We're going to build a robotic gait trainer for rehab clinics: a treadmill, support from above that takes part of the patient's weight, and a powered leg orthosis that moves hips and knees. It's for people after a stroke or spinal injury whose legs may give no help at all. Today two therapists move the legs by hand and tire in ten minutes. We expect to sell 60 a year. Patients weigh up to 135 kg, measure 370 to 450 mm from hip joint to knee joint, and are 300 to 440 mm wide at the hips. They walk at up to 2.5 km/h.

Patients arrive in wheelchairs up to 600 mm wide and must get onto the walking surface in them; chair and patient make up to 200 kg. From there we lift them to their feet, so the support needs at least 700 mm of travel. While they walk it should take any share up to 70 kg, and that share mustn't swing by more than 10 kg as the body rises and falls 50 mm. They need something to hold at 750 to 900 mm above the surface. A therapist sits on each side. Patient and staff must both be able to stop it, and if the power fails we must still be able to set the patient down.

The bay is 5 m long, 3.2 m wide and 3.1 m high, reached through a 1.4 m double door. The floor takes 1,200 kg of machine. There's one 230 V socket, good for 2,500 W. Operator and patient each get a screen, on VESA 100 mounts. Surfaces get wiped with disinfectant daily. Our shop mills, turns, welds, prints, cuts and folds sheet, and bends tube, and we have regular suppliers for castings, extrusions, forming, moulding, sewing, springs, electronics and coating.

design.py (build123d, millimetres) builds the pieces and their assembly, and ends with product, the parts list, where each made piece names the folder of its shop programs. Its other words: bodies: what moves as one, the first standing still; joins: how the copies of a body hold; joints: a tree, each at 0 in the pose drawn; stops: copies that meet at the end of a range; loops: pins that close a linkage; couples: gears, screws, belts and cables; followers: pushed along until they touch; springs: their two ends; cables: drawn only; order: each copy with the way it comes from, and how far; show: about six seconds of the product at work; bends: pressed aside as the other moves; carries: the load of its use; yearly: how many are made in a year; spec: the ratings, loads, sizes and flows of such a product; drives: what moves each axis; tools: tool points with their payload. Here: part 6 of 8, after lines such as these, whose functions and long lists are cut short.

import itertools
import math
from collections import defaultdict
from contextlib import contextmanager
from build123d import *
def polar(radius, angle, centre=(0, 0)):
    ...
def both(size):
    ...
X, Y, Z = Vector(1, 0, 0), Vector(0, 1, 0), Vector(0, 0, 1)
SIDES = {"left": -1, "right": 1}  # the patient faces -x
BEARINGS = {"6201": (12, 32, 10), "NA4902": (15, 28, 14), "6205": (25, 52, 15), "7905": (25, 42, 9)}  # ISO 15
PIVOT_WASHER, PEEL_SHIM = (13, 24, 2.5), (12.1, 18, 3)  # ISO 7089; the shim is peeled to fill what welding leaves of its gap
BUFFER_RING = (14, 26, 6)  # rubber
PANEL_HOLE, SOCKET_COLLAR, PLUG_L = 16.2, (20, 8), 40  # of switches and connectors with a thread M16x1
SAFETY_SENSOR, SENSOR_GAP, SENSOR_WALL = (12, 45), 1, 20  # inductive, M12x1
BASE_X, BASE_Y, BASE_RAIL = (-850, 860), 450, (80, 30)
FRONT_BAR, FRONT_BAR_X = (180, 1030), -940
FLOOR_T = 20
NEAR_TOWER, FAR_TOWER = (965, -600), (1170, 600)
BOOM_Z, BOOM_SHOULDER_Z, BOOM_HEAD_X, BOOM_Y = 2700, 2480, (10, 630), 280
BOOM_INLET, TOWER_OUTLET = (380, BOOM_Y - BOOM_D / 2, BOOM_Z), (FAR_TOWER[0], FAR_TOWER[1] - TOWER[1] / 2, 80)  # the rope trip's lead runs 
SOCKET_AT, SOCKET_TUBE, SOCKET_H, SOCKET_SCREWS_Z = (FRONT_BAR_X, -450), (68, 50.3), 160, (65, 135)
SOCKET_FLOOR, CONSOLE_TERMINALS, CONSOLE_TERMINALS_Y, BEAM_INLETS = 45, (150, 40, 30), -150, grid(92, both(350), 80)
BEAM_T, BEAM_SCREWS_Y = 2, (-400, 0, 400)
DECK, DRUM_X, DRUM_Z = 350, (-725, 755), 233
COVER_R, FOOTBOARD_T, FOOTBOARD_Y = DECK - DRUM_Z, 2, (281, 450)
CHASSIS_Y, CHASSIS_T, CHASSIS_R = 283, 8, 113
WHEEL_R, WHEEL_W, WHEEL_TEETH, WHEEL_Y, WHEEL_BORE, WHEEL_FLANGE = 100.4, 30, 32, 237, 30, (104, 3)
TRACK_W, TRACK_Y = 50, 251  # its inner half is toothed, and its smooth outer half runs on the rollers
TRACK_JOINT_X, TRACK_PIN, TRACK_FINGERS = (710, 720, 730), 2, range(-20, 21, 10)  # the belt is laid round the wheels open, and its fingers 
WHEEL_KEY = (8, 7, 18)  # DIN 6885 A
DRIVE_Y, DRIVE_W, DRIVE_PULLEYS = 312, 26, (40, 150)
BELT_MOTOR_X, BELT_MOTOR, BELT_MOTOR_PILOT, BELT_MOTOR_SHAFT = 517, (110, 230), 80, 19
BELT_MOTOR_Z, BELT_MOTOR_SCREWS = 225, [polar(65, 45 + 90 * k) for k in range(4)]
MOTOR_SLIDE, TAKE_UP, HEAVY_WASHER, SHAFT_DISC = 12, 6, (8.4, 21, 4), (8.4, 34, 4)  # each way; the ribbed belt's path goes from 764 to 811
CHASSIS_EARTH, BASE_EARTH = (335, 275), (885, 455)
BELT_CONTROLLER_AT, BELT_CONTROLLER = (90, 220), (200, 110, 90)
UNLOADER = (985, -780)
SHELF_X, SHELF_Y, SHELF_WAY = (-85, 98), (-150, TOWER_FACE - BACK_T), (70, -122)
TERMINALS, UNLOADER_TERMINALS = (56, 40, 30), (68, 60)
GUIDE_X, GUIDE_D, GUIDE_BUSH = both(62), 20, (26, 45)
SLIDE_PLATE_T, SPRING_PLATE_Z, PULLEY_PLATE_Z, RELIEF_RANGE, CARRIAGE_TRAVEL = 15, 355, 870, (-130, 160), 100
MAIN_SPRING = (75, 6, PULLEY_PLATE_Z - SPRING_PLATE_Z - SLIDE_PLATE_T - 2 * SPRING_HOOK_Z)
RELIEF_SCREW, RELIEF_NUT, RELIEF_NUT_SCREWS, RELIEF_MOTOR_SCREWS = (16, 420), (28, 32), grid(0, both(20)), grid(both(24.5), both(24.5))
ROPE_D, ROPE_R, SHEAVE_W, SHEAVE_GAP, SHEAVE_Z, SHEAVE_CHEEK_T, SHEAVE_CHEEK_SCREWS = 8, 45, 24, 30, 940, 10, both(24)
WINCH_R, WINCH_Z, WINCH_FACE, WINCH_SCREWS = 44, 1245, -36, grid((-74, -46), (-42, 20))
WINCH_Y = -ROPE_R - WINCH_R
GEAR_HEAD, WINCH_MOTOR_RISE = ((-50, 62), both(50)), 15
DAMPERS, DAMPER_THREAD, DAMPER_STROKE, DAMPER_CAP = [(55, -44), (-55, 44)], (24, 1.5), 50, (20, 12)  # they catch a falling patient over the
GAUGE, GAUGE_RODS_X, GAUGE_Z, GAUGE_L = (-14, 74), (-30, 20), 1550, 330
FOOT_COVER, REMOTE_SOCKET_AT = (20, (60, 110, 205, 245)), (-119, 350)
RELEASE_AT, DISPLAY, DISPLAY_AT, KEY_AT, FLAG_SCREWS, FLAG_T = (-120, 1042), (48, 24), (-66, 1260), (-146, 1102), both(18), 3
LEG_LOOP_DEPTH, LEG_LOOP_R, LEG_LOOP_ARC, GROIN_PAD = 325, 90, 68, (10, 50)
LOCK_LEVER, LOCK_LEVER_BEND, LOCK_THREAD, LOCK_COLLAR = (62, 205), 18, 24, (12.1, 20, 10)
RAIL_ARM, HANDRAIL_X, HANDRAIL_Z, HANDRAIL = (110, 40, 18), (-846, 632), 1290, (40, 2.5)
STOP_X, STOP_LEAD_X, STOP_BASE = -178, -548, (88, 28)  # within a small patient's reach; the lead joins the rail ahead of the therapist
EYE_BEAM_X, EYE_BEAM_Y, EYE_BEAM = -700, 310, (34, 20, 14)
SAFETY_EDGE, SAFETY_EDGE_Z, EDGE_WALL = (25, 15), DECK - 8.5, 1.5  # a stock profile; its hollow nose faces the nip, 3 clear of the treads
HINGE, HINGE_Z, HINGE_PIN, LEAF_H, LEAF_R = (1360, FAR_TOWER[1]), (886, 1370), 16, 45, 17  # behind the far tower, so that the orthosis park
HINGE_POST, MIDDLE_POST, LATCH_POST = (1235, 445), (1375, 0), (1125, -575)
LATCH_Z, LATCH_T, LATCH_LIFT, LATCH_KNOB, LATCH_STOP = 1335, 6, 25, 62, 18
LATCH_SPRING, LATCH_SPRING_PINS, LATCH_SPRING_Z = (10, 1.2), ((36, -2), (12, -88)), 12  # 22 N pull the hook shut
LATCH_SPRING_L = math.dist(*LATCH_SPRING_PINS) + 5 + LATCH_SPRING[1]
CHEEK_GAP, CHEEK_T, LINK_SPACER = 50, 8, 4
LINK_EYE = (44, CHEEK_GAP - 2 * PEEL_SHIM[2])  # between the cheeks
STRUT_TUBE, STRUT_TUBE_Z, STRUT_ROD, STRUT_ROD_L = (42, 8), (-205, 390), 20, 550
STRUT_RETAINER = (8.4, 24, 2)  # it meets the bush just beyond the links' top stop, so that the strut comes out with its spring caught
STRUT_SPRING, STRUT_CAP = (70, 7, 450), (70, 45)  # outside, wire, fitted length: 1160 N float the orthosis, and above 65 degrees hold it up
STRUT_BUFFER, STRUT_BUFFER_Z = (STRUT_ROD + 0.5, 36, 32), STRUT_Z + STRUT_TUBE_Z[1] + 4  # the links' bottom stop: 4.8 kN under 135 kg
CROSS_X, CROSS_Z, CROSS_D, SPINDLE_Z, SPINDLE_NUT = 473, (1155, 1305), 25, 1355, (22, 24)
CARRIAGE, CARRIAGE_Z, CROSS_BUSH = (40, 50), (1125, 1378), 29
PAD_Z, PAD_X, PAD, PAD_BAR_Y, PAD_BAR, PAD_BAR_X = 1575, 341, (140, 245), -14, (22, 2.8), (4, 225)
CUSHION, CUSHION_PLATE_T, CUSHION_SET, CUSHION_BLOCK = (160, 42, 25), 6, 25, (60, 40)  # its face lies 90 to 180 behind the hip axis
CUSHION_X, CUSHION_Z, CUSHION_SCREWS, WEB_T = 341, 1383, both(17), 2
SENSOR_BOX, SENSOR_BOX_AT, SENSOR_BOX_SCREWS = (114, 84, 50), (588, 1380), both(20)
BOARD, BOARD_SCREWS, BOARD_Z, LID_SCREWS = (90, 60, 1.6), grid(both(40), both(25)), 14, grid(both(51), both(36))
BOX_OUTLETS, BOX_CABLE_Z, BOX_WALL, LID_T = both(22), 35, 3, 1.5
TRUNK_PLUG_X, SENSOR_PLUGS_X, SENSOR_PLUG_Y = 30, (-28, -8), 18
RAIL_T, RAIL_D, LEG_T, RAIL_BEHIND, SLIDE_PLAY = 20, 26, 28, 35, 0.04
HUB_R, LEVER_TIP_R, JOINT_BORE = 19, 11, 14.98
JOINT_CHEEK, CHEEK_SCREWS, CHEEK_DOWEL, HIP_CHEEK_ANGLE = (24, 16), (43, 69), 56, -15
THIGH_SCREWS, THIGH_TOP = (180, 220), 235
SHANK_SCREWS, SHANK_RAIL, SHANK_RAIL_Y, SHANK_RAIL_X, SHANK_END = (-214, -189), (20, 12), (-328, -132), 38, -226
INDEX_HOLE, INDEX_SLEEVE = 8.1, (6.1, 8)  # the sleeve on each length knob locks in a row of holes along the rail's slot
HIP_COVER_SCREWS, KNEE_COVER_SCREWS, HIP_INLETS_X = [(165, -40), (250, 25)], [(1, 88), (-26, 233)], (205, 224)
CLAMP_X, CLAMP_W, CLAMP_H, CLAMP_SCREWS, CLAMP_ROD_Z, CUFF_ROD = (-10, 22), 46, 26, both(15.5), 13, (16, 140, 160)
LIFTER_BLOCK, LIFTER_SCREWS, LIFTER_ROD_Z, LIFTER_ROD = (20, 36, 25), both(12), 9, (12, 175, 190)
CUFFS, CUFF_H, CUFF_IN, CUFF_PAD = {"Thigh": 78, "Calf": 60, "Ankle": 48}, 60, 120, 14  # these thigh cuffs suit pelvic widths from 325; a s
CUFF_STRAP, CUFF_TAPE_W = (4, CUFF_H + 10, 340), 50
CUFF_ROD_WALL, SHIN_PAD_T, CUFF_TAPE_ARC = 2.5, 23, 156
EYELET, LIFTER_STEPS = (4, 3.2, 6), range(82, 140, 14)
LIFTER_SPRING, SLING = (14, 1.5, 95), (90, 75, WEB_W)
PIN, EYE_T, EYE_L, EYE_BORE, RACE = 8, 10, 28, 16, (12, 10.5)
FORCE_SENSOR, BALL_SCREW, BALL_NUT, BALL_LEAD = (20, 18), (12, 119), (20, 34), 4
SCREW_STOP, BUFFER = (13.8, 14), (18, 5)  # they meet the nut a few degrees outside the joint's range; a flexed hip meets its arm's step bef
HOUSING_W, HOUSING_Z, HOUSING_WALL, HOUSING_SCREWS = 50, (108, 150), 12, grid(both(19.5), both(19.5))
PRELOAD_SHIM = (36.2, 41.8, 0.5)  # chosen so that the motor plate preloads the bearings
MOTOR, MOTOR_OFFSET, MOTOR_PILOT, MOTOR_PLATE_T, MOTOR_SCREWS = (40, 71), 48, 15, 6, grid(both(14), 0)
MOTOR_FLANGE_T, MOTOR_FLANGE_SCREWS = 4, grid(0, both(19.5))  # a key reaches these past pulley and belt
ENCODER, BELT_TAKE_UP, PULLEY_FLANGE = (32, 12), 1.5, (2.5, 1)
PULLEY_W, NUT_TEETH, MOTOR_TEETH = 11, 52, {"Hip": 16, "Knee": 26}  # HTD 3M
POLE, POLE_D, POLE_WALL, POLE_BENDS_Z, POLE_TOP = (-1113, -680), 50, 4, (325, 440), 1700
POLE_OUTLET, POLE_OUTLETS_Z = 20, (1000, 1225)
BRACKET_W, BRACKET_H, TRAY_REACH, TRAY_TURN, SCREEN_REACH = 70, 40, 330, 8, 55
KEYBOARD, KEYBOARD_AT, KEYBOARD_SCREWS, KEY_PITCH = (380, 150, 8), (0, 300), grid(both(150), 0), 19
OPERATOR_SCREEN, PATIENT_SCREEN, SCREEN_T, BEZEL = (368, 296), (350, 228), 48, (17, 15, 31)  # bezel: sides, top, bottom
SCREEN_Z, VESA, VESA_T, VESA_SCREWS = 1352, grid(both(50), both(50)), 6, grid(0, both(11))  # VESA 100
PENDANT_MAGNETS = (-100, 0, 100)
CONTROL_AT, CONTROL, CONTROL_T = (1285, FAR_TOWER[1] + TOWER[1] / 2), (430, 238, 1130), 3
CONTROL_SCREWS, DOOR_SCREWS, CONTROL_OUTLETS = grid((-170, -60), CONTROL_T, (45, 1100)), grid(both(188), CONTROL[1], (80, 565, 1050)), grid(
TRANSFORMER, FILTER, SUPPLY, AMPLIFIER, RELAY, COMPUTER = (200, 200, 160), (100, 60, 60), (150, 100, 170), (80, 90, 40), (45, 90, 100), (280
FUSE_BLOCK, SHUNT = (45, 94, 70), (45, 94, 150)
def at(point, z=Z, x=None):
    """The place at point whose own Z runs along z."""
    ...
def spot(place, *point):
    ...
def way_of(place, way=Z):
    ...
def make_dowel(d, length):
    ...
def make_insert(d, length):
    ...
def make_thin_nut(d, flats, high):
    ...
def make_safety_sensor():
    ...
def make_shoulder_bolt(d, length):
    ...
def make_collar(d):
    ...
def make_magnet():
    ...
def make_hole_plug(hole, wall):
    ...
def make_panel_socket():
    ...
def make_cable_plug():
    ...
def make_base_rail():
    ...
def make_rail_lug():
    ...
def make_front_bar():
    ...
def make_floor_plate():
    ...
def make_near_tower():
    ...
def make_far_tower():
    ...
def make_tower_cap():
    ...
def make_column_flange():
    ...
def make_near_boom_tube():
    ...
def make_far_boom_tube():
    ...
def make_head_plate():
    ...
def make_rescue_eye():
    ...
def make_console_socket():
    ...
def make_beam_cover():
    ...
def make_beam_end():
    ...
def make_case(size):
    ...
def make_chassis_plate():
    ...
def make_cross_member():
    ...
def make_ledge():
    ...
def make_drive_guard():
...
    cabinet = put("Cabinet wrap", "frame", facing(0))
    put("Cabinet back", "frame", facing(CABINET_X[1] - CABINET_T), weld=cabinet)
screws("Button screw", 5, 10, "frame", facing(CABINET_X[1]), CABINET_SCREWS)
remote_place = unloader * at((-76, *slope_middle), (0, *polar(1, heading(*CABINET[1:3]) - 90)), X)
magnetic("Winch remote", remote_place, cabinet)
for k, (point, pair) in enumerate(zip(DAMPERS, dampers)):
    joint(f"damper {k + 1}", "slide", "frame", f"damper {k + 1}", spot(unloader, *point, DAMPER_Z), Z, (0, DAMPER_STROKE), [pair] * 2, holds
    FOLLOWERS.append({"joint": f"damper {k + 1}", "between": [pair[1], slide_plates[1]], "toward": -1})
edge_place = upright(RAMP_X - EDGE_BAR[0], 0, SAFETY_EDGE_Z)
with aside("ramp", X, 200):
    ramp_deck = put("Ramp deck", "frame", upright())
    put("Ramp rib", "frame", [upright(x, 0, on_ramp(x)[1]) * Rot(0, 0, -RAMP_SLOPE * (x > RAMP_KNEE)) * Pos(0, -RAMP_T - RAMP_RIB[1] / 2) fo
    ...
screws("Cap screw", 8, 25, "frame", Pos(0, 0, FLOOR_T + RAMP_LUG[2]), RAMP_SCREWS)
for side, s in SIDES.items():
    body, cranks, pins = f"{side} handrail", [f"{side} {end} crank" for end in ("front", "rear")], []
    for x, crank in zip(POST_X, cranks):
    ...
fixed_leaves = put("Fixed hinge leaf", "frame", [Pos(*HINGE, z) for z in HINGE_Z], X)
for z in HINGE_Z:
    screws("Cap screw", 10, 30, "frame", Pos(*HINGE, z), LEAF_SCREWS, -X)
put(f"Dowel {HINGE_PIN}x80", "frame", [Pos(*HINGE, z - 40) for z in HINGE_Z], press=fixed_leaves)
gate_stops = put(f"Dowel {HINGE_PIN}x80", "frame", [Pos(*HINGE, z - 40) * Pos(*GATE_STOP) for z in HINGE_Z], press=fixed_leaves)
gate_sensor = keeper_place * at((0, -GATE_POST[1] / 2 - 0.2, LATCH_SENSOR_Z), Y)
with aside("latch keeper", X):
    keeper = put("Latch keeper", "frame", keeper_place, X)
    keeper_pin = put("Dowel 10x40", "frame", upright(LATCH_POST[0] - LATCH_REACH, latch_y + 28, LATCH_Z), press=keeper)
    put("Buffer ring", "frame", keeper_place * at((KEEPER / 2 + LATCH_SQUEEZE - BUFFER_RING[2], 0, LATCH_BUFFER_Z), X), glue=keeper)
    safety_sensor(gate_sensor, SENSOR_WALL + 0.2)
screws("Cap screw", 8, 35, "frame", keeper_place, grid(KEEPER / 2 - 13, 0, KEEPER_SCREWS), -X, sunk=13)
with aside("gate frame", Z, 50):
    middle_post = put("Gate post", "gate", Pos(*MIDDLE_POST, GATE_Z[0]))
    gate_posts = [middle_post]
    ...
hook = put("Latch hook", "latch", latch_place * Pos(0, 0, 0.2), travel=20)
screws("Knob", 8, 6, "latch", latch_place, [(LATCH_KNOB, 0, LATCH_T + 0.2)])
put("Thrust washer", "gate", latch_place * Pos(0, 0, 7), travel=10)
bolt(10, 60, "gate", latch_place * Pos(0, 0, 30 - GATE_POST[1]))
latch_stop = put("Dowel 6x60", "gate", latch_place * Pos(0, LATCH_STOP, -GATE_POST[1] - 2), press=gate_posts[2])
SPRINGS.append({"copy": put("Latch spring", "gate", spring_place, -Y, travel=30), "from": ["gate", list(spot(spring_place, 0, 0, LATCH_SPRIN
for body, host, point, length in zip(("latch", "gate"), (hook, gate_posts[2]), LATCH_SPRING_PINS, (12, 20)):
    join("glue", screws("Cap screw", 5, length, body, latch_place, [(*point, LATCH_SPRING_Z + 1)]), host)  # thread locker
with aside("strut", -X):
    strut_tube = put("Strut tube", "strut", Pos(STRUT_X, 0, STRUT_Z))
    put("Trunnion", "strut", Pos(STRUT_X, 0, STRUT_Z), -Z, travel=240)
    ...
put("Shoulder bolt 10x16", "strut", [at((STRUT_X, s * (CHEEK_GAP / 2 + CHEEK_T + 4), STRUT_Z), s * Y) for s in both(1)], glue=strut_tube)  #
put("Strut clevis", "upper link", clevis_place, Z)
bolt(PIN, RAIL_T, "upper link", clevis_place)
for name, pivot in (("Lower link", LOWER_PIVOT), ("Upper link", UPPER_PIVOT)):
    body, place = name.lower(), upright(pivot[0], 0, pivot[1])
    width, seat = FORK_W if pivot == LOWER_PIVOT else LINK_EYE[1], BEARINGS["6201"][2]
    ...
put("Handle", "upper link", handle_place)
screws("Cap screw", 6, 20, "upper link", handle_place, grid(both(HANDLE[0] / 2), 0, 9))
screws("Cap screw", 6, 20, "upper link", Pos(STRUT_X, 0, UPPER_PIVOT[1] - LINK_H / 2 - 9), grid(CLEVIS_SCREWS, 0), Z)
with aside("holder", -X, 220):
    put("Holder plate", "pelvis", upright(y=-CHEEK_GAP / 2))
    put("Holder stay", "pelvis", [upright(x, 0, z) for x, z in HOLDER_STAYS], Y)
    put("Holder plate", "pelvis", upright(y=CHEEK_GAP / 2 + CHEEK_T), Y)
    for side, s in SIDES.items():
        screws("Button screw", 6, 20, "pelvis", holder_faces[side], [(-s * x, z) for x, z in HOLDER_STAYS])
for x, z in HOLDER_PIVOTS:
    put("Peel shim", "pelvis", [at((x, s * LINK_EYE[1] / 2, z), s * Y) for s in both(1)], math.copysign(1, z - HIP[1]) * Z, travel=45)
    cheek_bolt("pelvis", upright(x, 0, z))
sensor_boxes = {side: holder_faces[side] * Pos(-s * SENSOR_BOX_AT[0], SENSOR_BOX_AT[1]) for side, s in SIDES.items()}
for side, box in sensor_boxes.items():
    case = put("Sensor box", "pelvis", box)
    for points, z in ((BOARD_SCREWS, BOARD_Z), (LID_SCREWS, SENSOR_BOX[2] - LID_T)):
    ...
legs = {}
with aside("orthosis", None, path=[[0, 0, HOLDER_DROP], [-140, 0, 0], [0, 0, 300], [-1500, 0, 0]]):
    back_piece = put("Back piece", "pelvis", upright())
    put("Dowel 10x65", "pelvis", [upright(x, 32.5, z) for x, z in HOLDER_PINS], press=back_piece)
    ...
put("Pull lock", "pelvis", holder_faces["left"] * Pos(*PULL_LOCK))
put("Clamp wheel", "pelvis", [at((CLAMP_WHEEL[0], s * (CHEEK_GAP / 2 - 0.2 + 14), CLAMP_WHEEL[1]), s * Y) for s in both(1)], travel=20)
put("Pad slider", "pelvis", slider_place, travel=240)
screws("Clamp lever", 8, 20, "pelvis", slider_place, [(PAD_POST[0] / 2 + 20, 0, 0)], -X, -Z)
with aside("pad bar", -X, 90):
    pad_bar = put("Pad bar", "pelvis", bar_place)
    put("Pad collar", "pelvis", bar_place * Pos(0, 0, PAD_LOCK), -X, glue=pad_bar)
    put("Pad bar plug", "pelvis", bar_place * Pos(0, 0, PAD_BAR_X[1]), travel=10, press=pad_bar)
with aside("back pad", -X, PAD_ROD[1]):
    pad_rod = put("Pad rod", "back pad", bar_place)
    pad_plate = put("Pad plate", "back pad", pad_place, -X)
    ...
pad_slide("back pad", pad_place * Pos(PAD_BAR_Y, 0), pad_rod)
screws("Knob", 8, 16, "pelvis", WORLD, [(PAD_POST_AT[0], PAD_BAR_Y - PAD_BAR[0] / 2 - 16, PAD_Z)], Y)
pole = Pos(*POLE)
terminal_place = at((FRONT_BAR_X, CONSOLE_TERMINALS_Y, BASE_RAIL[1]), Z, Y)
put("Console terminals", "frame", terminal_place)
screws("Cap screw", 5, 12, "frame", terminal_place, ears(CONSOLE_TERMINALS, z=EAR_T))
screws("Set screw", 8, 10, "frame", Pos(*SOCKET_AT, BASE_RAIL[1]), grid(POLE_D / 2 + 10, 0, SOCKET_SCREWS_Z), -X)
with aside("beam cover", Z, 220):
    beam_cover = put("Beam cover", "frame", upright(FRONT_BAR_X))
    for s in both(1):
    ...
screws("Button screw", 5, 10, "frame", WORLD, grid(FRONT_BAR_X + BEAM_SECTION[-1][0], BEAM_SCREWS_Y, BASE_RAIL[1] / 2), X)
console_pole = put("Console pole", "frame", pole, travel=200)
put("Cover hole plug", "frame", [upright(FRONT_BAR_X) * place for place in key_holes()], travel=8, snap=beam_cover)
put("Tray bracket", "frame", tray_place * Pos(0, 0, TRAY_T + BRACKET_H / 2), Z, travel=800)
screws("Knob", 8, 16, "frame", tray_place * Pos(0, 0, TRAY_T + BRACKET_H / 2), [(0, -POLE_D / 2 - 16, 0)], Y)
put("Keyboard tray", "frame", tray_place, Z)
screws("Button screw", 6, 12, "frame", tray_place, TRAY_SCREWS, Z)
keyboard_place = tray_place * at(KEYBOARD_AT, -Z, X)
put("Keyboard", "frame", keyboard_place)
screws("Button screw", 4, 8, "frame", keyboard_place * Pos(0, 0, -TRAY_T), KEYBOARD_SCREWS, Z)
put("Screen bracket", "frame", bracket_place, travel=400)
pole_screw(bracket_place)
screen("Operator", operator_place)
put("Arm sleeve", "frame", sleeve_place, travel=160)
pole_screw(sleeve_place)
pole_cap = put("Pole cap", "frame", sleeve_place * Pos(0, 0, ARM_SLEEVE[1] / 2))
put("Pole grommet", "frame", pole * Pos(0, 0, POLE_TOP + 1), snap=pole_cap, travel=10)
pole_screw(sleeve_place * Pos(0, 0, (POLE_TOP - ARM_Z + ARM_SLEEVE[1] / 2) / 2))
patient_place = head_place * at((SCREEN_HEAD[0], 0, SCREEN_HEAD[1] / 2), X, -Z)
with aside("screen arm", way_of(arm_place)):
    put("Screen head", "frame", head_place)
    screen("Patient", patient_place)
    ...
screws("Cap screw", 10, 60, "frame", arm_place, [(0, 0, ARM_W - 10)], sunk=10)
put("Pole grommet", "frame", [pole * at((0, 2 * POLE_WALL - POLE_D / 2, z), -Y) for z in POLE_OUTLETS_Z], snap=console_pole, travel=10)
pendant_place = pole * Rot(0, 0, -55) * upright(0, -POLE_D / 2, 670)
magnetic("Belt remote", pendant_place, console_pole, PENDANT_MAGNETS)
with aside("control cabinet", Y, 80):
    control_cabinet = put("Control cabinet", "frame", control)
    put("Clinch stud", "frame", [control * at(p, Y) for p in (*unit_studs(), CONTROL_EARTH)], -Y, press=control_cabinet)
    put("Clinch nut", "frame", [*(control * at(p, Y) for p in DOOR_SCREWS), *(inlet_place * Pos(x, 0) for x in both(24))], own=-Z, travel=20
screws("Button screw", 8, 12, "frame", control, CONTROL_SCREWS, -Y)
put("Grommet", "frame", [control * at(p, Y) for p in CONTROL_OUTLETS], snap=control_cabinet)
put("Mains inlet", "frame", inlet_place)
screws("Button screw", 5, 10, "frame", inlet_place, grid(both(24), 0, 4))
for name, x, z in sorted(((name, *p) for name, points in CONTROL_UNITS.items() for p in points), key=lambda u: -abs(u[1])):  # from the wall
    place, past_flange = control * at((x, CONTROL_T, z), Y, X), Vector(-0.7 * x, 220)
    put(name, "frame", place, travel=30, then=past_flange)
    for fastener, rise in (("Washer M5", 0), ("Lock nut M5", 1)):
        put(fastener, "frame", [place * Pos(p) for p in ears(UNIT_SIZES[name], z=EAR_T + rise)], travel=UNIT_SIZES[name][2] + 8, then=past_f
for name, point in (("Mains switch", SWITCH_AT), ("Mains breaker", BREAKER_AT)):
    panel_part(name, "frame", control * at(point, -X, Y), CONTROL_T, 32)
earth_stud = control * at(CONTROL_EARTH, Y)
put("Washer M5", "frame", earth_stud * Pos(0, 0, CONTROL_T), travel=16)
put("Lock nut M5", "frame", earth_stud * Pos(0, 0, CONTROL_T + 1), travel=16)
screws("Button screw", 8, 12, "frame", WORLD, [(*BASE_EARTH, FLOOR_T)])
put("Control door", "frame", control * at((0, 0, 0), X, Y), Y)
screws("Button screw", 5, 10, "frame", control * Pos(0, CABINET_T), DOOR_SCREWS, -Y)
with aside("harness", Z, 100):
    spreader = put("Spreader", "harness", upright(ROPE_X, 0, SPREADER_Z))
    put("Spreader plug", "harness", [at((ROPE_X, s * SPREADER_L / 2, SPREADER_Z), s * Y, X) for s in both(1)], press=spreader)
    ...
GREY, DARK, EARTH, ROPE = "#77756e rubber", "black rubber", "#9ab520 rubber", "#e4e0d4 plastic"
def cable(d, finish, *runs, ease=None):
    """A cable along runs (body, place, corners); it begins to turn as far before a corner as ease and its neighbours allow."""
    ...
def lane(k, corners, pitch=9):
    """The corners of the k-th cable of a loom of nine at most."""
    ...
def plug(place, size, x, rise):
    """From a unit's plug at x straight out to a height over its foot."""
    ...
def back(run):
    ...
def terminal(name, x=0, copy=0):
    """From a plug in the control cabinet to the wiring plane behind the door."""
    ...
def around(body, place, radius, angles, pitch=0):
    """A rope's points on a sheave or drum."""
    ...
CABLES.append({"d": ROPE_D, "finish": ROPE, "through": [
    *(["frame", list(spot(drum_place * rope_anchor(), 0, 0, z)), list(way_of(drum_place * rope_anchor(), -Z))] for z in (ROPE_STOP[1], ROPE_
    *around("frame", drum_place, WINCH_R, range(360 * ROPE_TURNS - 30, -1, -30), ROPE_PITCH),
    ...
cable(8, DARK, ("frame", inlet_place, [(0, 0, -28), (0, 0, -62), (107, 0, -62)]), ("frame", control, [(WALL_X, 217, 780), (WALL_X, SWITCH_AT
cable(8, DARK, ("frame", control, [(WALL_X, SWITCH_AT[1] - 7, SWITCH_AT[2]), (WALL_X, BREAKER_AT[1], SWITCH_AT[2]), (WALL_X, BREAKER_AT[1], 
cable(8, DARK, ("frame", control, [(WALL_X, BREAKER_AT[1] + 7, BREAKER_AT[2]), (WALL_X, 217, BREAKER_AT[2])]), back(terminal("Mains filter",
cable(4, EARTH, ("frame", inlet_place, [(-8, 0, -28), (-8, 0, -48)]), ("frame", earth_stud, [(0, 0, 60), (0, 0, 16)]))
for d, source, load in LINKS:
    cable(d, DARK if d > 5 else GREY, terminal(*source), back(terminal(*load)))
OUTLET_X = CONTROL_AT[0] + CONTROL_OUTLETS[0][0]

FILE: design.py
LOW_OUTLET, HIGH_OUTLET = ([(OUTLET_X - 30, CONTROL_AT[1] + 212, FLOOR_T + z + way * 90), (OUTLET_X, CONTROL_AT[1] + 190, FLOOR_T + z), (OUTLET_X, CONTROL_AT[1] - 60, FLOOR_T + z)] for (_, _, z), way in zip(CONTROL_OUTLETS, (1, -1)))
FLOOR_RUN = [*LOW_OUTLET, (1330, 495, 46), (835, 495, 46)]
TO_TREADMILL = [*FLOOR_RUN, (760, 350, 46), (BELT_MOTOR_X - 130, 350, 46)]
TO_UNLOADER = [*FLOOR_RUN, (835, -495, 46), (1170, -495, 46), (1170, -700, 60), (UNLOADER[0] + SHELF_WAY[0], -700, 60)]
TO_CONSOLE = [*FLOOR_RUN, (760, 350, 46), (-760, 350, 46), (-810, 350, 80), (FRONT_BAR_X, 350, 80), (FRONT_BAR_X, 0, 120)]
base_earth = "frame", Pos(*BASE_EARTH, FLOOR_T), [(5, 0, 8), (5, 0, 40)]
cable(4, EARTH, ("frame", earth_stud, [(0, 0, 16), (0, 0, 214)]), ("frame", WORLD, lane(8, [*FLOOR_RUN[:-1], (960, 495, 46)])), back(base_earth))
cable(4, EARTH, base_earth, ("frame", WORLD, [(815, 455, 60), (780, 330, 60), *((CHASSIS_EARTH[0] + 3, y, z) for y, z in ((330, 60), (330, CHASSIS_EARTH[1]), (CHASSIS_Y + CHASSIS_T + 5, CHASSIS_EARTH[1])))]))
for k, d, source, x in ((0, 8, ("Belt contactor", 12), 70), (1, 5, ("Target computer", 120), 40)):
    through_plate = [(BELT_MOTOR_X - 136 + 12 * k, y, 160) for y in (350, 140)]
    cable(d, DARK, terminal(*source), ("frame", WORLD, lane(k, TO_TREADMILL) + through_plate), back(plug(controller_place, BELT_CONTROLLER, x, 143)))
# Two thin leads lie between the loom's lanes: the belt's torque-off, and the safety edge's
cable(4, GREY, terminal("Stop relay", -2), ("frame", Pos(4.5, 4.5, 4.5), TO_TREADMILL), ("frame", WORLD, [(BELT_MOTOR_X - 130, y, 168) for y in (350, 140)]), back(plug(controller_place, BELT_CONTROLLER, 15, 143)))
cable(4, GREY, terminal("Stop relay", -11), ("frame", Pos(-4.5, -4.5, -4.5), [*FLOOR_RUN, (835, 385, 46)]), ("frame", WORLD, [(890, 385, 110), (890, 385, 270), (862, 385, 300)]), ("frame", edge_place, [(-17, y, -385) for y in (-24, -SAFETY_EDGE[1] / 2)]))
# The gate latch's sensor, and the rope trip's, which frees the winch's controller to wind in
cable(3.7, GREY, terminal("Stop relay", -8), ("frame", Pos(4.5, -4.5, 4.5), TO_UNLOADER[:len(FLOOR_RUN) + 1]), ("frame", WORLD, [(1074, -500, 50), (1074, -540, 120), (1074, -540, LATCH_Z - 30)]), ("frame", gate_sensor, [(0, 0, SENSOR_GAP + SAFETY_SENSOR[1] + z) for z in (16, 0)]))
cable(3.7, GREY, terminal("Current controller", 12, 1), ("frame", Pos(-4.5, 4.5, -4.5), FLOOR_RUN[:-1]),
      ("frame", WORLD, [(TOWER_OUTLET[0], 495, TOWER_OUTLET[2]), (*FAR_TOWER, TOWER_OUTLET[2]), (*FAR_TOWER, BOOM_SHOULDER_Z), (BOOM_HEAD_X[1], BOOM_Y, BOOM_Z), (BOOM_INLET[0] + 50, BOOM_Y, BOOM_Z), *((BOOM_INLET[0], y, BOOM_Z) for y in (BOOM_Y, 100))]),
      ("frame", trip_sensor, [(0, 0, SENSOR_GAP + SAFETY_SENSOR[1] + z) for z in (30, 0)]), ease=100)
for d, x, u in ((9, -20, -15), (5, -50, 15)):
    cable(d, DARK, plug(controller_place, BELT_CONTROLLER, x, 200), ("frame", motor_place, [(-220, -65, -330), (u, -65, -290), (u, 0, -290), (u, 0, -BELT_MOTOR[1])]))


def hub(x, rise=85):
    return plug(hub_place, TERMINALS, x, rise)


def shaft_way(dx, dy, heights):
    """Through the unloader's shelves; above them it keeps clear of the winch drum."""
    low, high = sorted(heights)
    run = [(SHELF_WAY[0] + dx + out, SHELF_WAY[1] + dy, z) for out, z in ((0, low), (0, shelf_tops[1] + 12), (14, shelf_tops[1] + 45), (14, high))]
    return run if heights[0] == low else run[::-1]


cable(8, DARK, terminal("Current controller", 25, 0), ("frame", WORLD, lane(2, TO_UNLOADER)), ("frame", unloader, [(72, 0, 60), (30, 0, 60)]))
cable(8, DARK, terminal("Current controller", 25, 1), ("frame", WORLD, lane(3, TO_UNLOADER)), ("frame", unloader, [*shaft_way(-6, 0, (60, 1200)), *((x, 8, WINCH_Z + WINCH_MOTOR_RISE) for x in (78, WINCH_FACE - 1))]))
cable(6, GREY, terminal("Target computer", 100), ("frame", WORLD, lane(4, TO_UNLOADER)), ("frame", unloader, shaft_way(6, -4, (72, 1222))), back(hub(-19)))
cable(3.7, GREY, hub(-11, 70), ("frame", unloader, [*shaft_way(4, 8, (1207, 1090)), (74, -122, 720)]), ("pulley plate", unloader, [(10, -122, 720), (10, -122, SHEAVE_Z), (31, -90, SHEAVE_Z), (31, -9, SHEAVE_Z)]))
cable(3.7, GREY, hub(19), ("frame", unloader, [(0, 100, 1290), (0, 100, 1500), (GAUGE[0], 104, GAUGE_Z + 100), (GAUGE[0], GAUGE[1] + 12.5, GAUGE_Z + 100)]))
cable(3.7, GREY, hub(-4, 165), ("frame", unloader, [(-106, 45, 1302), (-106, DISPLAY_AT[0], 1302), (-102, *DISPLAY_AT), (cabinet_face + 16, *DISPLAY_AT)]))
cable(3.7, GREY, hub(4, 100), ("frame", unloader, [*shaft_way(-3, -9, (1237, KEY_AT[1])), (0, *KEY_AT), (cabinet_face + 24, *KEY_AT)]))
# The knob's Bowden cable lifts the winch brake; the gearing doesn't lock itself, so the patient sinks without power
cable(4, "black plastic", ("frame", unloader, [(cabinet_face + 38, *RELEASE_AT), *shaft_way(-8, 8, (RELEASE_AT[1], 1312)), (WINCH_FACE - 30, WINCH_Y - 10, 1312), (WINCH_FACE - 30, WINCH_Y - 10, WINCH_Z + GEAR_HEAD[1][1])]), ease=16)
cable(3.7, GREY, hub(11), ("frame", unloader, [(40, 10, 1222), (40, 10, 1160), (-108, 10, 1160), (-108, -70, 1000), (-108, *REMOTE_SOCKET_AT), (cabinet_face + 8, *REMOTE_SOCKET_AT)]))
COIL, COIL_R, COIL_PITCH, COIL_TURNS = unloader * at((-117, -184, 1120), -Z, X), 11, 17, 40  # the remote's cord
CABLES.append({"d": 3, "finish": "#cfccc0 rubber", "through": [
    ["frame", list(spot(remote_place, 0, -75, 14)), list(way_of(remote_place, -Y))],
    *around("frame", COIL, COIL_R, range(180, 360 * COIL_TURNS + 91, 90), COIL_PITCH),
    ["frame", list(spot(unloader, cabinet_face - PLUG_L - 30, -150, REMOTE_SOCKET_AT[1] + 30)), [0, 0.7, -0.7]],
    ["frame", list(spot(unloader, cabinet_face - PLUG_L, *REMOTE_SOCKET_AT)), list(X)]]})


def console(x, rise=90):
    return plug(terminal_place, CONSOLE_TERMINALS, x, rise)


for k, d, source in ((5, 7, ("Transformer", 50)), (6, 7, ("Host computer", 100)), (7, 5, ("Stop relay", -6))):
    cable(d, DARK, terminal(*source), ("frame", WORLD, lane(k, TO_CONSOLE)), back(console(11 * k - 22)))
pole_foot = [(SOCKET_AT[0], SOCKET_AT[1] + y, BASE_RAIL[1] + SOCKET_FLOOR / 2) for y in (80, 0)] + [Vector(POLE) + c for c in pole_line()[1:3]]
for d, dx, *runs in (
        (7, -7, ("frame", pole, [(0, 12, POLE_BENDS_Z[1] + 300), (0, 12, POLE_OUTLETS_Z[1]), (0, -SCREEN_REACH - VESA_T - SCREEN_T + 22, POLE_OUTLETS_Z[1])])),
        (7, 1, ("frame", pole, [(0, 0, POLE_TOP + 70)]), ("frame", WORLD, [(-1010, -650, 1790), (-975, -520, 1780)]), ("frame", patient_place, [(-90, -30, -80), (-90, -30, VESA_T)])),
        (4, 7, ("frame", pole, [(0, 6, POLE_OUTLETS_Z[0]), (0, -90, POLE_OUTLETS_Z[0])]), ("frame", keyboard_place, [(0, KEYBOARD[1] / 2 + 50, 4), (0, KEYBOARD[1] / 2, 4)]))):
    cable(d, DARK, console(1.6 * dx - 46), ("frame", Pos(dx, 0), pole_foot), *runs, ease=25)


def from_beam(s, k):
    """From the console's terminals out through a grommet of the front beam."""
    x, y, z = BEAM_INLETS[s > 0]
    return console(11 * k + 16.5 * s - 5.5, 100), ("frame", WORLD, lane(3 * k + (s > 0), [(FRONT_BAR_X + 10, y - s * 70, 120), (FRONT_BAR_X + 10, y, z), (FRONT_BAR_X + x + 35, y, z)]))


cable(6, DARK, *from_beam(-1, 2), ("frame", WORLD, [(-825, -520, 60), (-890, -640, 4), (-962, -850, 4), (-1180, -830, 4), (-1205, -720, 110), (-1150, -700, 290)]), ("frame", pendant_place, [(0, -220, 11), (0, -150, 11)]), ease=120)
for side, s in SIDES.items():
    slack = [(-815, -530, 55), (-870, -700, 4), (-950, -945, 4), (-690, -940, 4), (-650, -640, 4), (-648, -500, 130), (-650, -495, 400)] if s < 0 else [(-800, 530, 55), (-700, 640, 4), (-610, 560, 60), (-610, 500, 300)]
    cable(6, DARK, *from_beam(s, 0), ("frame", WORLD, slack), (f"{side} handrail", WORLD, [(STOP_LEAD_X, s * 440, 1150), *((x, s * 416, HANDRAIL_Z - 15) for x in (STOP_LEAD_X, STOP_X - 80)), *((x, s * 395, HANDRAIL_Z + 38) for x in (STOP_X - 80, STOP_X - STOP_BASE[0] / 2))]), ease=120)
    over_nose = [(x, s * EYE_BEAM_Y, z) for x, z in (polar(COVER_R + 17, a, (DRUM_X[0], DRUM_Z)) for a in (202.5, 157.5, 112.5))]
    cable(4, DARK, *from_beam(s, 1), ("frame", WORLD, [(-800, s * EYE_BEAM_Y, 110), *over_nose, (EYE_BEAM_X - EYE_BEAM[0] / 2, s * EYE_BEAM_Y, DECK + 7)]), ease=60)

# Over the gate and the parallelogram to the legs
for n, (side, s) in enumerate(SIDES.items()):
    (hip, knee, hip_drive, knee_drive, lengths), box, out = legs[side], sensor_boxes[side], -s
    arm_body, thigh_body = f"{side} hip side", f"{side} thigh"
    rear, low = SENSOR_BOX[0] / 2, -SENSOR_BOX[1] / 2

    def in_box(*points):
        return "pelvis", box, [(out * x, y, BOX_CABLE_Z + sum(rise)) for x, y, *rise in points]

    def on_board(x, y):
        return in_box((x, y, BOARD_Z + BOARD[2] + 7 - BOX_CABLE_Z), (x, y))

    def drop(k):
        """From a plug under the sensor box in a loop into the hip cover."""
        x, hole = BOX_OUTLETS[k], HIP_INLETS_X[1 - k]
        return in_box((x, low - PLUG_L), (x, -125), (x - 30, -205, 20), (x - 30, -385 - 30 * k, 20)), (arm_body, hip, [(hole, -250 - 30 * k, 0), (hole, -84, 0)])

    # One hybrid cable to each sensor box; it twists along the gate's hinge axis
    breakout, *outlet = lane(1 + 6 * n, [*HIGH_OUTLET, (HINGE[0], HINGE[1] - 10, HIGH_OUTLET[-1][2]), (HINGE[0], HINGE[1] - 10, 1260)], 7)
    for d, source in ((5, ("Target computer", 40 + 20 * n)), (6, ("Current controller", 25, 2 + n)), (6, ("Current controller", 25, 4 + n))):
        cable(d, GREY, terminal(*source), ("frame", WORLD, [breakout]))
    behind = [(1440, 70, 1400), (1440, -70, 1400)] if s < 0 else [(1350, 70, 1400)]
    cable(10, GREY, ("frame", WORLD, [breakout, *outlet]), ("gate", WORLD, lane(1 + 6 * n, [(1310, 450, 1280), (1330, 300, 1400), *behind, (1250, s * 70, 1400)], 7)),
          ("upper link", WORLD, [(1010, s * 70, 1465 - 90 * (s < 0)), (900, s * 70, 1420 - 90 * (s < 0))]), in_box((200, 20 * s + 15), (140, 0), (rear + PLUG_L, 0)), ease=100)
    cable(3.7, GREY, in_box((rear - 8, 0)), back(on_board(TRUNK_PLUG_X, 0)))
    for x in BOX_OUTLETS:
        cable(5, GREY, in_box((rear - 8, 0, 3), (x, 0, 3), (x, low + 8, 3)))
    for (x, board_x), y in itertools.product(zip(BOX_OUTLETS, SENSOR_PLUGS_X), both(SENSOR_PLUG_Y)):
        cable(2, GREY, on_board(board_x, y), in_box((x, low + 15), (x, low + 8)))

    # One from there to each drive, where it parts into the leads of motor with encoder, force sensor and potentiometer
    motor_plug = [(MOTOR_OFFSET, 0, HOUSING_Z[1] - MOTOR_FLANGE_T - MOTOR[1] - ENCODER[1] - z) for z in (28, 6)]
    hip_end, knee_end, pot_z = (HIP_INLETS_X[0], -84, 0), (-95, 272, 0), out * (LEG_T / 2 + JOINT_CHEEK[1] + 7)
    cable(7, GREY, *drop(1), ease=100)
    cable(5, GREY, (arm_body, hip, [hip_end, (219, -55, out * 30), (219, 12, out * 30)]), (f"{side} hip drive", hip_drive, motor_plug), ease=100)
    cable(3.7, GREY, (arm_body, hip, [hip_end, (205, -55, out * 32), (190, 35, out * 32)]), (f"{side} hip screw", hip_drive, [(0, out * y, lengths[0] - EYE_L - 9) for y in (32, 10)]), ease=100)
    cable(3.7, GREY, (arm_body, hip, [hip_end, (198, -55, out * 33), (180, -12, out * 35), (40, 14, pot_z), (10.4, 3.6, pot_z)]), ease=100)
    cable(7, GREY, *drop(0), (arm_body, hip, [(205, -50, s * 31), (170, 5, s * 35), (-28, 12, s * 35), (-58, 12, 0), (-105, 12, 0), (-105, 12, out * 70)]),
          (thigh_body, knee, [(-150, 420, out * 70), (-95, 420, 0), knee_end]), ease=100)  # the loop is long enough for the longest thigh, swung right back
    cable(5, GREY, (thigh_body, knee, [knee_end]), (f"{side} knee drive", knee_drive, motor_plug), ease=100)
    cable(3.7, GREY, (thigh_body, knee, [knee_end, (-85, 235, out * 32), (-60, 170, out * 32)]), (f"{side} knee screw", knee_drive, [(0, s * y, lengths[1] - EYE_L - 9) for y in (32, 10)]), ease=100)
    cable(3.7, GREY, (thigh_body, knee, [knee_end, (-90, 235, out * 33), (-80, 80, pot_z), (-7.8, 7.8, pot_z)]), ease=100)

def placed(name, piece):
    return [place * piece for place in PLACES[name]]


if __name__ == "__main__":
    assembly = Compound(children=[
        *placed("Insert M3x6", make_insert(3, 6)),  # Insert M3x6
        *placed("Insert M6x10", make_insert(6, 10)),  # Insert M6x10
        *placed("Stop collar 20", make_collar(20)),  # Stop collar 20
        *placed("Stop collar 25", make_collar(25)),  # Stop collar 25
        *placed("Magnet", make_magnet()),  # Magnet
        *placed("Panel socket", make_panel_socket()),  # Panel socket
        *placed("Cable plug", make_cable_plug()),  # Cable plug
        *placed("Hole plug", make_hole_plug(PANEL_HOLE, 3)),  # Hole plug
        *placed("Cover hole plug", make_hole_plug(PANEL_HOLE, BEAM_T)),  # Cover hole plug
        *placed("Pole hole plug", make_hole_plug(POLE_D + 2, BEAM_T)),  # Pole hole plug
        *placed("Base rail", make_base_rail()),  # Base rail
        *placed("Rail lug", make_rail_lug()),  # Rail lug
        *placed("Front bar", make_front_bar()),  # Front bar
        *placed("Floor plate", make_floor_plate()),  # Floor plate
        *placed("Near tower", make_near_tower()),  # Near tower
        *placed("Far tower", make_far_tower()),  # Far tower
        *placed("Tower cap", make_tower_cap()),  # Tower cap
        *placed("Column flange", make_column_flange()),  # Column flange
        *placed("Near boom tube", make_near_boom_tube()),  # Near boom tube
        *placed("Far boom tube", make_far_boom_tube()),  # Far boom tube
        *placed("Head plate", make_head_plate()),  # Head plate
        *placed("Rescue eye", make_rescue_eye()),  # Rescue eye
        *placed("Console socket", make_console_socket()),  # Console socket
        *placed("Beam cover", make_beam_cover()),  # Beam cover
        *placed("Beam end", make_beam_end()),  # Beam end
        *placed("Chassis plate", make_chassis_plate()),  # Chassis plate
        *placed("Cross member", make_cross_member()),  # Cross member
        *placed("Ledge", make_ledge()),  # Ledge
        *placed("Drive guard", make_drive_guard()),  # Drive guard
        *placed("Guard end", make_guard_end()),  # Guard end
        *placed("Chassis leg", make_chassis_leg()),  # Chassis leg
        *placed("Skid", make_skid()),  # Skid
        *placed("Rivet nut", make_rivet_nut()),  # Rivet nut
        *placed("Toe guard", make_toe_guard()),  # Toe guard
        *placed("Drum wheel", make_drum_wheel()),  # Drum wheel
        *placed("Key 8x7x18", make_key(WHEEL_KEY)),  # Key 8x7x18
        *placed("Front drum shaft", make_drum_shaft(False)),  # Front drum shaft
        *placed("Rear drum shaft", make_drum_shaft(True)),  # Rear drum shaft
        *placed("Drum bearing housing", make_drum_housing(False)),  # Drum bearing housing
        *placed("Take-up housing", make_drum_housing(True)),  # Take-up housing
        *placed("Jack block", make_jack_block()),  # Jack block
        *placed("Wheel spacer", make_spacer(WHEEL_BORE + 0.2, 35, CHASSIS_Y + CHASSIS_T - WHEEL_Y - WHEEL_W / 2)),  # Wheel spacer
        *placed("Pulley spacer", make_spacer(25.2, 32, DRIVE_Y - CHASSIS_Y - CHASSIS_T - BEARINGS["6205"][2])),  # Pulley spacer
        *placed("Shaft disc", make_spacer(*SHAFT_DISC)),  # Shaft disc
        *placed("Heavy washer", make_spacer(*HEAVY_WASHER)),  # Heavy washer
        *placed("Drum pulley", make_drum_pulley()),  # Drum pulley
        *placed("Flywheel", make_flywheel()),  # Flywheel
        *placed("Belt motor", make_belt_motor()),  # Belt motor
        *placed("Belt motor rotor", make_belt_motor_rotor()),  # Belt motor rotor
        *placed("Drive belt", make_belt(*DRIVE_PULLEYS, math.dist((BELT_MOTOR_X, BELT_MOTOR_Z), (DRUM_X[1], DRUM_Z)), 3, 19)),  # Drive belt
        *placed("Toothed track", make_track()),  # Toothed track
        *placed("Track pin", make_dowel(TRACK_PIN + 0.05, TRACK_W)),  # Track pin
        *placed("Slat", make_slat()),  # Slat
        *placed("Tread", make_tread()),  # Tread
        *placed("Track roller", make_track_roller(False)),  # Track roller
        *placed("Guide roller", make_track_roller(True)),  # Guide roller
        *placed("Belt controller", make_case(BELT_CONTROLLER)),  # Belt controller
        *placed("Left footboard", make_footboard(-1)),  # Left footboard
        *placed("Right footboard", make_footboard(1)),  # Right footboard
        *placed("Side panel", make_side_panel()),  # Side panel
        *placed("Panel skirt", make_panel_skirt()),  # Panel skirt
        *placed("Panel block", make_panel_block()),  # Panel block
        *placed("Unloader back", make_unloader_back()),  # Unloader back
        *placed("Lower shelf", make_lower_shelf()),  # Lower shelf
        *placed("Upper shelf", make_upper_shelf()),  # Upper shelf
        *placed("Guide rod", make_guide_rod()),  # Guide rod
        *placed("Guide bush", make_bush(GUIDE_D, *GUIDE_BUSH, 34, 4)),  # Guide bush
        *placed("Spring plate", make_spring_plate()),  # Spring plate
        *placed("Pulley plate", make_pulley_plate()),  # Pulley plate
        *placed("Sheave cheek", make_sheave_cheek()),  # Sheave cheek
        *placed("Sheave", make_sheave()),  # Sheave
        *placed("Unloader terminals", make_case(TERMINALS)),  # Unloader terminals
        *placed("Console terminals", make_case(CONSOLE_TERMINALS)),  # Console terminals
        *placed("Sheave sleeve", make_spacer(12.1, 17, SHEAVE_W - 2 * BEARINGS["6201"][2])),  # Sheave sleeve
        *placed("Sheave spacer", make_spacer(12.1, 17, (SHEAVE_GAP - SHEAVE_W) / 2)),  # Sheave spacer
        *placed("Peel shim", make_spacer(*PEEL_SHIM)),  # Peel shim
        *placed("Load pin", make_shoulder_bolt(12, SHEAVE_GAP + 2 * SHEAVE_CHEEK_T)),  # Load pin
        *placed("Main spring", make_spring(*MAIN_SPRING)),  # Main spring
        *placed("Spring eye", make_spring_eye()),  # Spring eye
        *placed("Relief motor", make_relief_motor()),  # Relief motor
        *placed("Relief screw", make_dowel(RELIEF_SCREW[0], RELIEF_SCREW[1] + 80)),  # Relief screw
        *placed("Relief nut", make_relief_nut()),  # Relief nut
        *placed("Winch motor", make_winch_motor()),  # Winch motor
        *placed("Winch shaft", make_winch_shaft()),  # Winch shaft
        *placed("Winch drum", make_winch_drum()),  # Winch drum
        *placed("Rope stop", make_rope_stop()),  # Rope stop
        *placed("Pressure roller", make_pressure_roller()),  # Pressure roller
        *placed("Damper", make_damper()),  # Damper
        *placed("Damper rod", make_damper_rod()),  # Damper rod
        *placed("Damper nut", make_thin_nut(DAMPER_THREAD[0], 30, 8)),  # Damper nut
        *placed("Position flag", make_position_flag()),  # Position flag
        *placed("Relief flag", make_relief_flag()),  # Relief flag
        *placed("Gauge rod", make_gauge_rod()),  # Gauge rod
        *placed("Gauge bridge", make_gauge_bridge()),  # Gauge bridge
        *placed("Position gauge", make_position_gauge()),  # Position gauge
        *placed("Gauge push rod", make_dowel(6, GAUGE_Z + 130 - PULLEY_PLATE_Z - 4)),  # Gauge push rod
        *placed("Cabinet wrap", make_cabinet_wrap()),  # Cabinet wrap
        *placed("Cabinet back", make_cabinet_wall(False)),  # Cabinet back
        *placed("Cabinet frame", make_cabinet_wall(True)),  # Cabinet frame
        *placed("Cabinet front", make_cabinet_front()),  # Cabinet front
        *placed("Front bracket", make_front_bracket()),  # Front bracket
        *placed("Foot cover", make_foot_cover()),  # Foot cover
        *placed("Brake release", make_brake_release()),  # Brake release
        *placed("Lowering button", make_lowering_button()),  # Lowering button
        *placed("Panel nut", make_thin_nut(16, 20, 4)),  # Panel nut
        *placed("Relief display", make_relief_display()),  # Relief display
        *placed("Winch remote", make_remote(42, 150, 2, 0)),  # Winch remote
        *placed("Belt remote", make_remote(42, 300, 5, PENDANT_MAGNETS)),  # Belt remote
        *placed("Block lug", make_block_lug()),  # Block lug
        *placed("Block spine", make_block_spine()),  # Block spine
        *placed("Block shield", make_block_shield()),  # Block shield
        *placed("Head cheek", make_head_cheek()),  # Head cheek
        *placed("Rope keeper", make_rope_keeper()),  # Rope keeper
        *placed("Trip lever", make_trip_lever()),  # Trip lever
        *placed("Buffer ring", make_spacer(*BUFFER_RING)),  # Buffer ring
        *placed("Safety sensor", make_safety_sensor()),  # Safety sensor
        *placed("Sensor nut", make_thin_nut(SAFETY_SENSOR[0], 17, 4)),  # Sensor nut
        *placed("Spreader", make_spreader()),  # Spreader
        *placed("Spreader sleeve", make_spreader_sleeve()),  # Spreader sleeve
        *placed("Spreader plug", make_post_plug()),  # Spreader plug
        *placed("Eye bolt", make_eye_bolt()),  # Eye bolt
        *placed("Hanger strap", make_hanger_strap()),  # Hanger strap
        *placed("Cross strap", make_cross_strap()),  # Cross strap
        *placed("Carabiner", make_carabiner()),  # Carabiner
        *placed("Riser strap", make_riser_strap()),  # Riser strap
        *placed("Strap adjuster", make_strap_adjuster()),  # Strap adjuster
        *placed("Harness vest", make_harness_vest()),  # Harness vest
        *placed("Buckle strap", make_buckle_strap()),  # Buckle strap
        *placed("Buckle", make_buckle()),  # Buckle
        *placed("Leg strap", make_leg_strap()),  # Leg strap
        *placed("Buckle tab", make_buckle_tab()),  # Buckle tab
        *placed("Leg buckle", make_leg_buckle()),  # Leg buckle
        *placed("Groin pad", make_hoop(LEG_LOOP_R - GROIN_PAD[0], *GROIN_PAD, LEG_LOOP_ARC)),  # Groin pad
        *placed("Post flange", make_post_flange()),  # Post flange
        *placed("Post tube", make_post_tube()),  # Post tube
        *placed("Lock head", make_lock_head()),  # Lock head
        *placed("Lock lever", make_lock_lever()),  # Lock lever
        *placed("Lock collar", make_spacer(*LOCK_COLLAR)),  # Lock collar
        *placed("Inner post", make_inner_post()),  # Inner post
        *placed("Post guide", make_post_guide()),  # Post guide
        *placed("Rail arm", make_rail_arm()),  # Rail arm
        *placed("Rail saddle", make_rail_saddle()),  # Rail saddle
        *placed("Handrail", make_handrail()),  # Handrail
        *placed("Rail plug", make_rail_plug()),  # Rail plug
        *placed("Stop base", make_stop_base()),  # Stop base
        *placed("Stop housing", make_stop_housing()),  # Stop housing
        *placed("Stop mushroom", make_stop_mushroom()),  # Stop mushroom
        *placed("Seat foot", make_seat_foot()),  # Seat foot
        *placed("Seat post", make_seat_post()),  # Seat post
        *placed("Seat stem", make_seat_stem()),  # Seat stem
        *placed("Seat board", make_seat_board()),  # Seat board
        *placed("Seat cushion", make_seat_cushion()),  # Seat cushion
        *placed("Light barrier", make_light_barrier()),  # Light barrier
        *placed("Ramp deck", make_ramp_deck()),  # Ramp deck
        *placed("Ramp mat", make_ramp_mat()),  # Ramp mat
        *placed("Edge bar", make_edge_bar()),  # Edge bar
        *placed("Edge rail", make_edge_rail()),  # Edge rail
        *placed("Safety edge", make_safety_edge()),  # Safety edge
        *placed("Ramp side", make_ramp_side()),  # Ramp side
        *placed("Ramp lug", make_ramp_lug()),  # Ramp lug
        *placed("Ramp rib", make_ramp_rib()),  # Ramp rib
        *placed("Fixed hinge leaf", make_fixed_hinge_leaf()),  # Fixed hinge leaf
        *placed("Gate hinge leaf", make_gate_hinge_leaf()),  # Gate hinge leaf
        *placed("Hinge bush", make_bush(HINGE_PIN, 22, 40, 28, 3)),  # Hinge bush
        *placed("Strut bush", make_bush(STRUT_ROD, STRUT_TUBE[0] - 2 * STRUT_TUBE[1] + 1, 60, 36, 4)),  # Strut bush
        *placed("Gate post", make_gate_post(False)),  # Gate post
        *placed("Latch post", make_gate_post(True)),  # Latch post
        *placed("Post plug", make_post_plug()),  # Post plug
        *placed("Hinge rail", make_gate_rail(HINGE_POST)),  # Hinge rail
        *placed("Latch rail", make_gate_rail(LATCH_POST)),  # Latch rail
        *placed("Gate cheek", make_gate_cheek()),  # Gate cheek
        *placed("Latch keeper", make_latch_keeper()),  # Latch keeper
        *placed("Latch hook", make_latch_hook()),  # Latch hook
        *placed("Latch spring", make_loop_spring(*LATCH_SPRING, LATCH_SPRING_L)),  # Latch spring
        *placed("Upper link", make_upper_link()),  # Upper link
        *placed("Lower link", make_lower_link()),  # Lower link
        *placed("Lock body", make_lock_body()),  # Lock body
        *placed("Lock pin", make_lock_pin()),  # Lock pin
        *placed("Thrust washer", make_spacer(10.1, 18, 3)),  # Thrust washer
        *placed("Link sleeve", make_spacer(12.1, 17, LINK_EYE[1] - 2 * BEARINGS["6201"][2])),  # Link sleeve
        *placed("Link spacer", make_spacer(12.1, 17, LINK_SPACER)),  # Link spacer
        *placed("Handle", make_handle()),  # Handle
        *placed("Strut clevis", make_strut_clevis()),  # Strut clevis
        *placed("Trunnion", make_trunnion()),  # Trunnion
        *placed("Strut tube", make_strut_tube()),  # Strut tube
        *placed("Spring guide", make_spring_guide()),  # Spring guide
        *placed("Strut buffer", make_spacer(*STRUT_BUFFER)),  # Strut buffer
        *placed("Strut spring", make_spring(*STRUT_SPRING)),  # Strut spring
        *placed("Strut rod", make_strut_rod()),  # Strut rod
        *placed("Strut cap", make_strut_cap()),  # Strut cap
        *placed("Strut retainer", make_spacer(*STRUT_RETAINER)),  # Strut retainer
        *placed("Holder plate", make_holder_plate()),  # Holder plate
        *placed("Holder stay", make_holder_stay()),  # Holder stay
        *placed("Pull lock", make_pull_lock()),  # Pull lock
        *placed("Clamp wheel", make_handwheel(0)),  # Clamp wheel
        *placed("Width wheel", make_handwheel(8)),  # Width wheel
        *placed("Back piece", make_back_piece()),  # Back piece
        *placed("Cross bar", make_cross_bar()),  # Cross bar
        *placed("Cross bush", make_bush(CROSS_D + 0.06, CROSS_BUSH, 18, 33, 2)),  # Cross bush
        *placed("End plate", make_end_plate()),  # End plate
        *placed("Width spindle", make_width_spindle()),  # Width spindle
        *placed("Width nut", make_spacer(12.1, *SPINDLE_NUT)),  # Width nut
        *placed("Hip carriage", make_hip_carriage()),  # Hip carriage
        *placed("Parking strap", make_parking_strap()),  # Parking strap
        *placed("Pad post", make_pad_post()),  # Pad post
        *placed("Pad slider", make_pad_slider()),  # Pad slider
        *placed("Pad bar", make_pad_bar()),  # Pad bar
        *placed("Pad collar", make_pad_collar()),  # Pad collar
        *placed("Pad bar plug", make_rod_plug(*PAD_BAR)),  # Pad bar plug
        *placed("Pad rod", make_pad_rod()),  # Pad rod
        *placed("Pad plate", make_pad_plate()),  # Pad plate
        *placed("Back pad", make_cushion(*PAD, 20)),  # Back pad
        *placed("Pelvic cushion", make_cushion(*CUSHION)),  # Pelvic cushion
        *placed("Cushion plate", make_cushion_plate()),  # Cushion plate
        *placed("Cushion block", make_cushion_block()),  # Cushion block
        *placed("Side pad", make_side_pad()),  # Side pad
        *placed("Hip belt", make_hip_belt()),  # Hip belt
        *placed("Chest belt", make_chest_belt()),  # Chest belt
        *placed("Belt pivot", make_belt_pivot()),  # Belt pivot
        *placed("Belt tape", make_belt_tape()),  # Belt tape
        *placed("Sensor box", make_sensor_box()),  # Sensor box
        *placed("Sensor box lid", make_sensor_box_lid()),  # Sensor box lid
        *placed("Sensor board", make_board()),  # Sensor board
        *placed("Hip arm", make_hip_arm()),  # Hip arm
        *placed("Joint cheek", make_joint_cheek()),  # Joint cheek
        *placed("Joint shaft", make_joint_shaft()),  # Joint shaft
        *placed("Joint spacer", make_spacer(15.1, 2 * HUB_R - 2, (LEG_T - RAIL_T) / 2 - SLIDE_PLAY)),  # Joint spacer
        *placed("Potentiometer", make_potentiometer()),  # Potentiometer
        *placed("Potentiometer shaft", make_potentiometer_shaft()),  # Potentiometer shaft
        *placed("Thigh rail", make_thigh_rail()),  # Thigh rail
        *placed("Thigh", make_thigh()),  # Thigh
        *placed("Shank", make_shank()),  # Shank
        *placed("Shank rail", make_shank_rail()),  # Shank rail
        *placed("Thigh nut plate", make_nut_plate(THIGH_SCREWS)),  # Thigh nut plate
        *placed("Shank nut plate", make_nut_plate(SHANK_SCREWS)),  # Shank nut plate
        *placed("Thigh index sleeve", make_spacer(*INDEX_SLEEVE, LEG_T - 0.5)),  # Thigh index sleeve
        *placed("Shank index sleeve", make_spacer(*INDEX_SLEEVE, RAIL_T - 0.5)),  # Shank index sleeve
        *placed("Guide cylinder", make_guide_cylinder()),  # Guide cylinder
        *placed("Needle cup", make_spacer(RACE[0] + 0.02, EYE_BORE + 0.03, EYE_T)),  # Needle cup
        *placed("Needle inner ring", make_spacer(PIN + 0.01, *RACE)),  # Needle inner ring
        *placed("Nut housing", make_nut_housing()),  # Nut housing
        *placed("Nut sleeve", make_nut_sleeve()),  # Nut sleeve
        *placed("Preload shim", make_spacer(*PRELOAD_SHIM)),  # Preload shim
        *placed("Ball nut", make_ball_nut()),  # Ball nut
        *placed("Ball screw", make_ball_screw()),  # Ball screw
        *placed("Stop buffer", make_spacer(BALL_SCREW[0] - 0.4, *BUFFER)),  # Stop buffer
        *placed("Force sensor", make_force_sensor()),  # Force sensor
        *placed("Rod eye", make_rod_eye()),  # Rod eye
        *placed("Motor plate", make_motor_plate()),  # Motor plate
        *placed("Motor flange", make_motor_flange()),  # Motor flange
        *placed("Joint motor", make_joint_motor()),  # Joint motor
        *placed("Joint motor rotor", make_dowel(6, MOTOR[1] + MOTOR_FLANGE_T + 16)),  # Joint motor rotor
        *placed("Nut pulley", make_pulley(NUT_TEETH, 25, 5, False)),  # Nut pulley
        *placed("Hip pulley", make_pulley(MOTOR_TEETH["Hip"], 6, 3)),  # Hip pulley
        *placed("Knee pulley", make_pulley(MOTOR_TEETH["Knee"], 6, 3)),  # Knee pulley

        *placed("Hip drive belt", make_belt(pulley_d(NUT_TEETH), pulley_d(MOTOR_TEETH["Hip"]), MOTOR_OFFSET, 1.3, 9)),  # Hip drive belt
        *placed("Knee drive belt", make_belt(pulley_d(NUT_TEETH), pulley_d(MOTOR_TEETH["Knee"]), MOTOR_OFFSET, 1.3, 9)),  # Knee drive belt
        *placed("Left outer hip cover", make_hip_cover(1, True)),  # Left outer hip cover
        *placed("Left inner hip cover", make_hip_cover(-1, False)),  # Left inner hip cover
        *placed("Right outer hip cover", make_hip_cover(-1, True)),  # Right outer hip cover
        *placed("Right inner hip cover", make_hip_cover(1, False)),  # Right inner hip cover
        *placed("Left outer knee cover", make_knee_cover(1, True)),  # Left outer knee cover
        *placed("Left inner knee cover", make_knee_cover(-1, False)),  # Left inner knee cover
        *placed("Right outer knee cover", make_knee_cover(-1, True)),  # Right outer knee cover
        *placed("Right inner knee cover", make_knee_cover(1, False)),  # Right inner knee cover
        *placed("Rod clamp", make_rod_clamp()),  # Rod clamp
        *placed("Lifter clamp", make_lifter_clamp()),  # Lifter clamp
        *placed("Cuff rod", make_cuff_rod(CUFF_ROD)),  # Cuff rod
        *placed("Cuff rod plug", make_rod_plug(CUFF_ROD[0])),  # Cuff rod plug
        *placed("Lifter rod", make_cuff_rod(LIFTER_ROD, LIFTER_STEPS)),  # Lifter rod
        *placed("Lifter rod plug", make_rod_plug(LIFTER_ROD[0])),  # Lifter rod plug
        *placed("Thigh cuff", make_cuff(CUFFS["Thigh"])),  # Thigh cuff
        *placed("Calf cuff", make_cuff(CUFFS["Calf"])),  # Calf cuff
        *placed("Ankle cuff", make_cuff(CUFFS["Ankle"])),  # Ankle cuff
        *placed("Thigh strap", make_hoop(CUFFS["Thigh"] - CUFF_STRAP[0], *CUFF_STRAP)),  # Thigh strap
        *placed("Calf strap", make_hoop(CUFFS["Calf"] - CUFF_STRAP[0], *CUFF_STRAP)),  # Calf strap
        *placed("Ankle strap", make_hoop(CUFFS["Ankle"] - CUFF_STRAP[0], *CUFF_STRAP)),  # Ankle strap
        *placed("Thigh tape", make_hoop(CUFFS["Thigh"], WEB_T, CUFF_TAPE_W, CUFF_TAPE_ARC)),  # Thigh tape
        *placed("Calf tape", make_hoop(CUFFS["Calf"], WEB_T, CUFF_TAPE_W, CUFF_TAPE_ARC)),  # Calf tape
        *placed("Ankle tape", make_hoop(CUFFS["Ankle"], WEB_T, CUFF_TAPE_W, CUFF_TAPE_ARC)),  # Ankle tape
        *placed("Shin pad", make_hoop(CUFFS["Calf"] + WEB_T, SHIN_PAD_T, CUFF_STRAP[1], CUFF_TAPE_ARC)),  # Shin pad
        *placed("Lifter strap", make_lifter_strap()),  # Lifter strap
        *placed("Lifter buckle", make_lifter_buckle()),  # Lifter buckle
        *placed("Lifter spring", make_loop_spring(*LIFTER_SPRING)),  # Lifter spring
        *placed("Foot sling", make_foot_sling()),  # Foot sling
        *placed("Eyelet", make_eyelet()),  # Eyelet
        *placed("Console pole", make_console_pole()),  # Console pole
        *placed("Tray bracket", make_tray_bracket()),  # Tray bracket
        *placed("Screen bracket", make_screen_bracket()),  # Screen bracket
        *placed("Arm sleeve", make_arm_sleeve()),  # Arm sleeve
        *placed("Pole cap", make_pole_cap()),  # Pole cap
        *placed("Screen arm", make_screen_arm()),  # Screen arm
        *placed("Screen forearm", make_screen_forearm()),  # Screen forearm
        *placed("Screen head", make_screen_head()),  # Screen head
        *placed("VESA plate", make_vesa_plate()),  # VESA plate
        *placed("Operator screen", make_screen(*OPERATOR_SCREEN, True)),  # Operator screen
        *placed("Patient screen", make_screen(*PATIENT_SCREEN)),  # Patient screen
        *placed("Operator panel", make_screen_glass(*OPERATOR_SCREEN)),  # Operator panel
        *placed("Patient panel", make_screen_glass(*PATIENT_SCREEN)),  # Patient panel
        *placed("Keyboard tray", make_keyboard_tray()),  # Keyboard tray
        *placed("Keyboard", make_keyboard()),  # Keyboard
        *placed("Control cabinet", make_control_cabinet()),  # Control cabinet
        *placed("Control door", make_control_door()),  # Control door
        *placed("Clinch stud", make_clinch_stud()),  # Clinch stud
        *placed("Clinch nut", make_clinch_nut()),  # Clinch nut
        *placed("Grommet", make_grommet(50, CONTROL_T)),  # Grommet
        *placed("Pole grommet", make_grommet(POLE_OUTLET, 2 * POLE_WALL)),  # Pole grommet
        *placed("Mains inlet", make_mains_inlet()),  # Mains inlet
        *placed("Mains switch", make_mains_switch()),  # Mains switch
        *placed("Mains breaker", make_lowering_button()),  # Mains breaker
        *placed("Transformer", make_case(TRANSFORMER)),  # Transformer
        *placed("Mains filter", make_case(FILTER)),  # Mains filter
        *placed("Power supply", make_case(SUPPLY)),  # Power supply
        *placed("Current controller", make_case(AMPLIFIER)),  # Current controller
        *placed("Stop relay", make_case(RELAY)),  # Stop relay
        *placed("Contactor", make_case(RELAY)),  # Contactor
        *placed("Belt contactor", make_case(RELAY)),  # Belt contactor
        *placed("Fuse block", make_case(FUSE_BLOCK)),  # Fuse block
        *placed("Shunt regulator", make_case(SHUNT)),  # Shunt regulator
        *placed("Target computer", make_case(COMPUTER)),  # Target computer
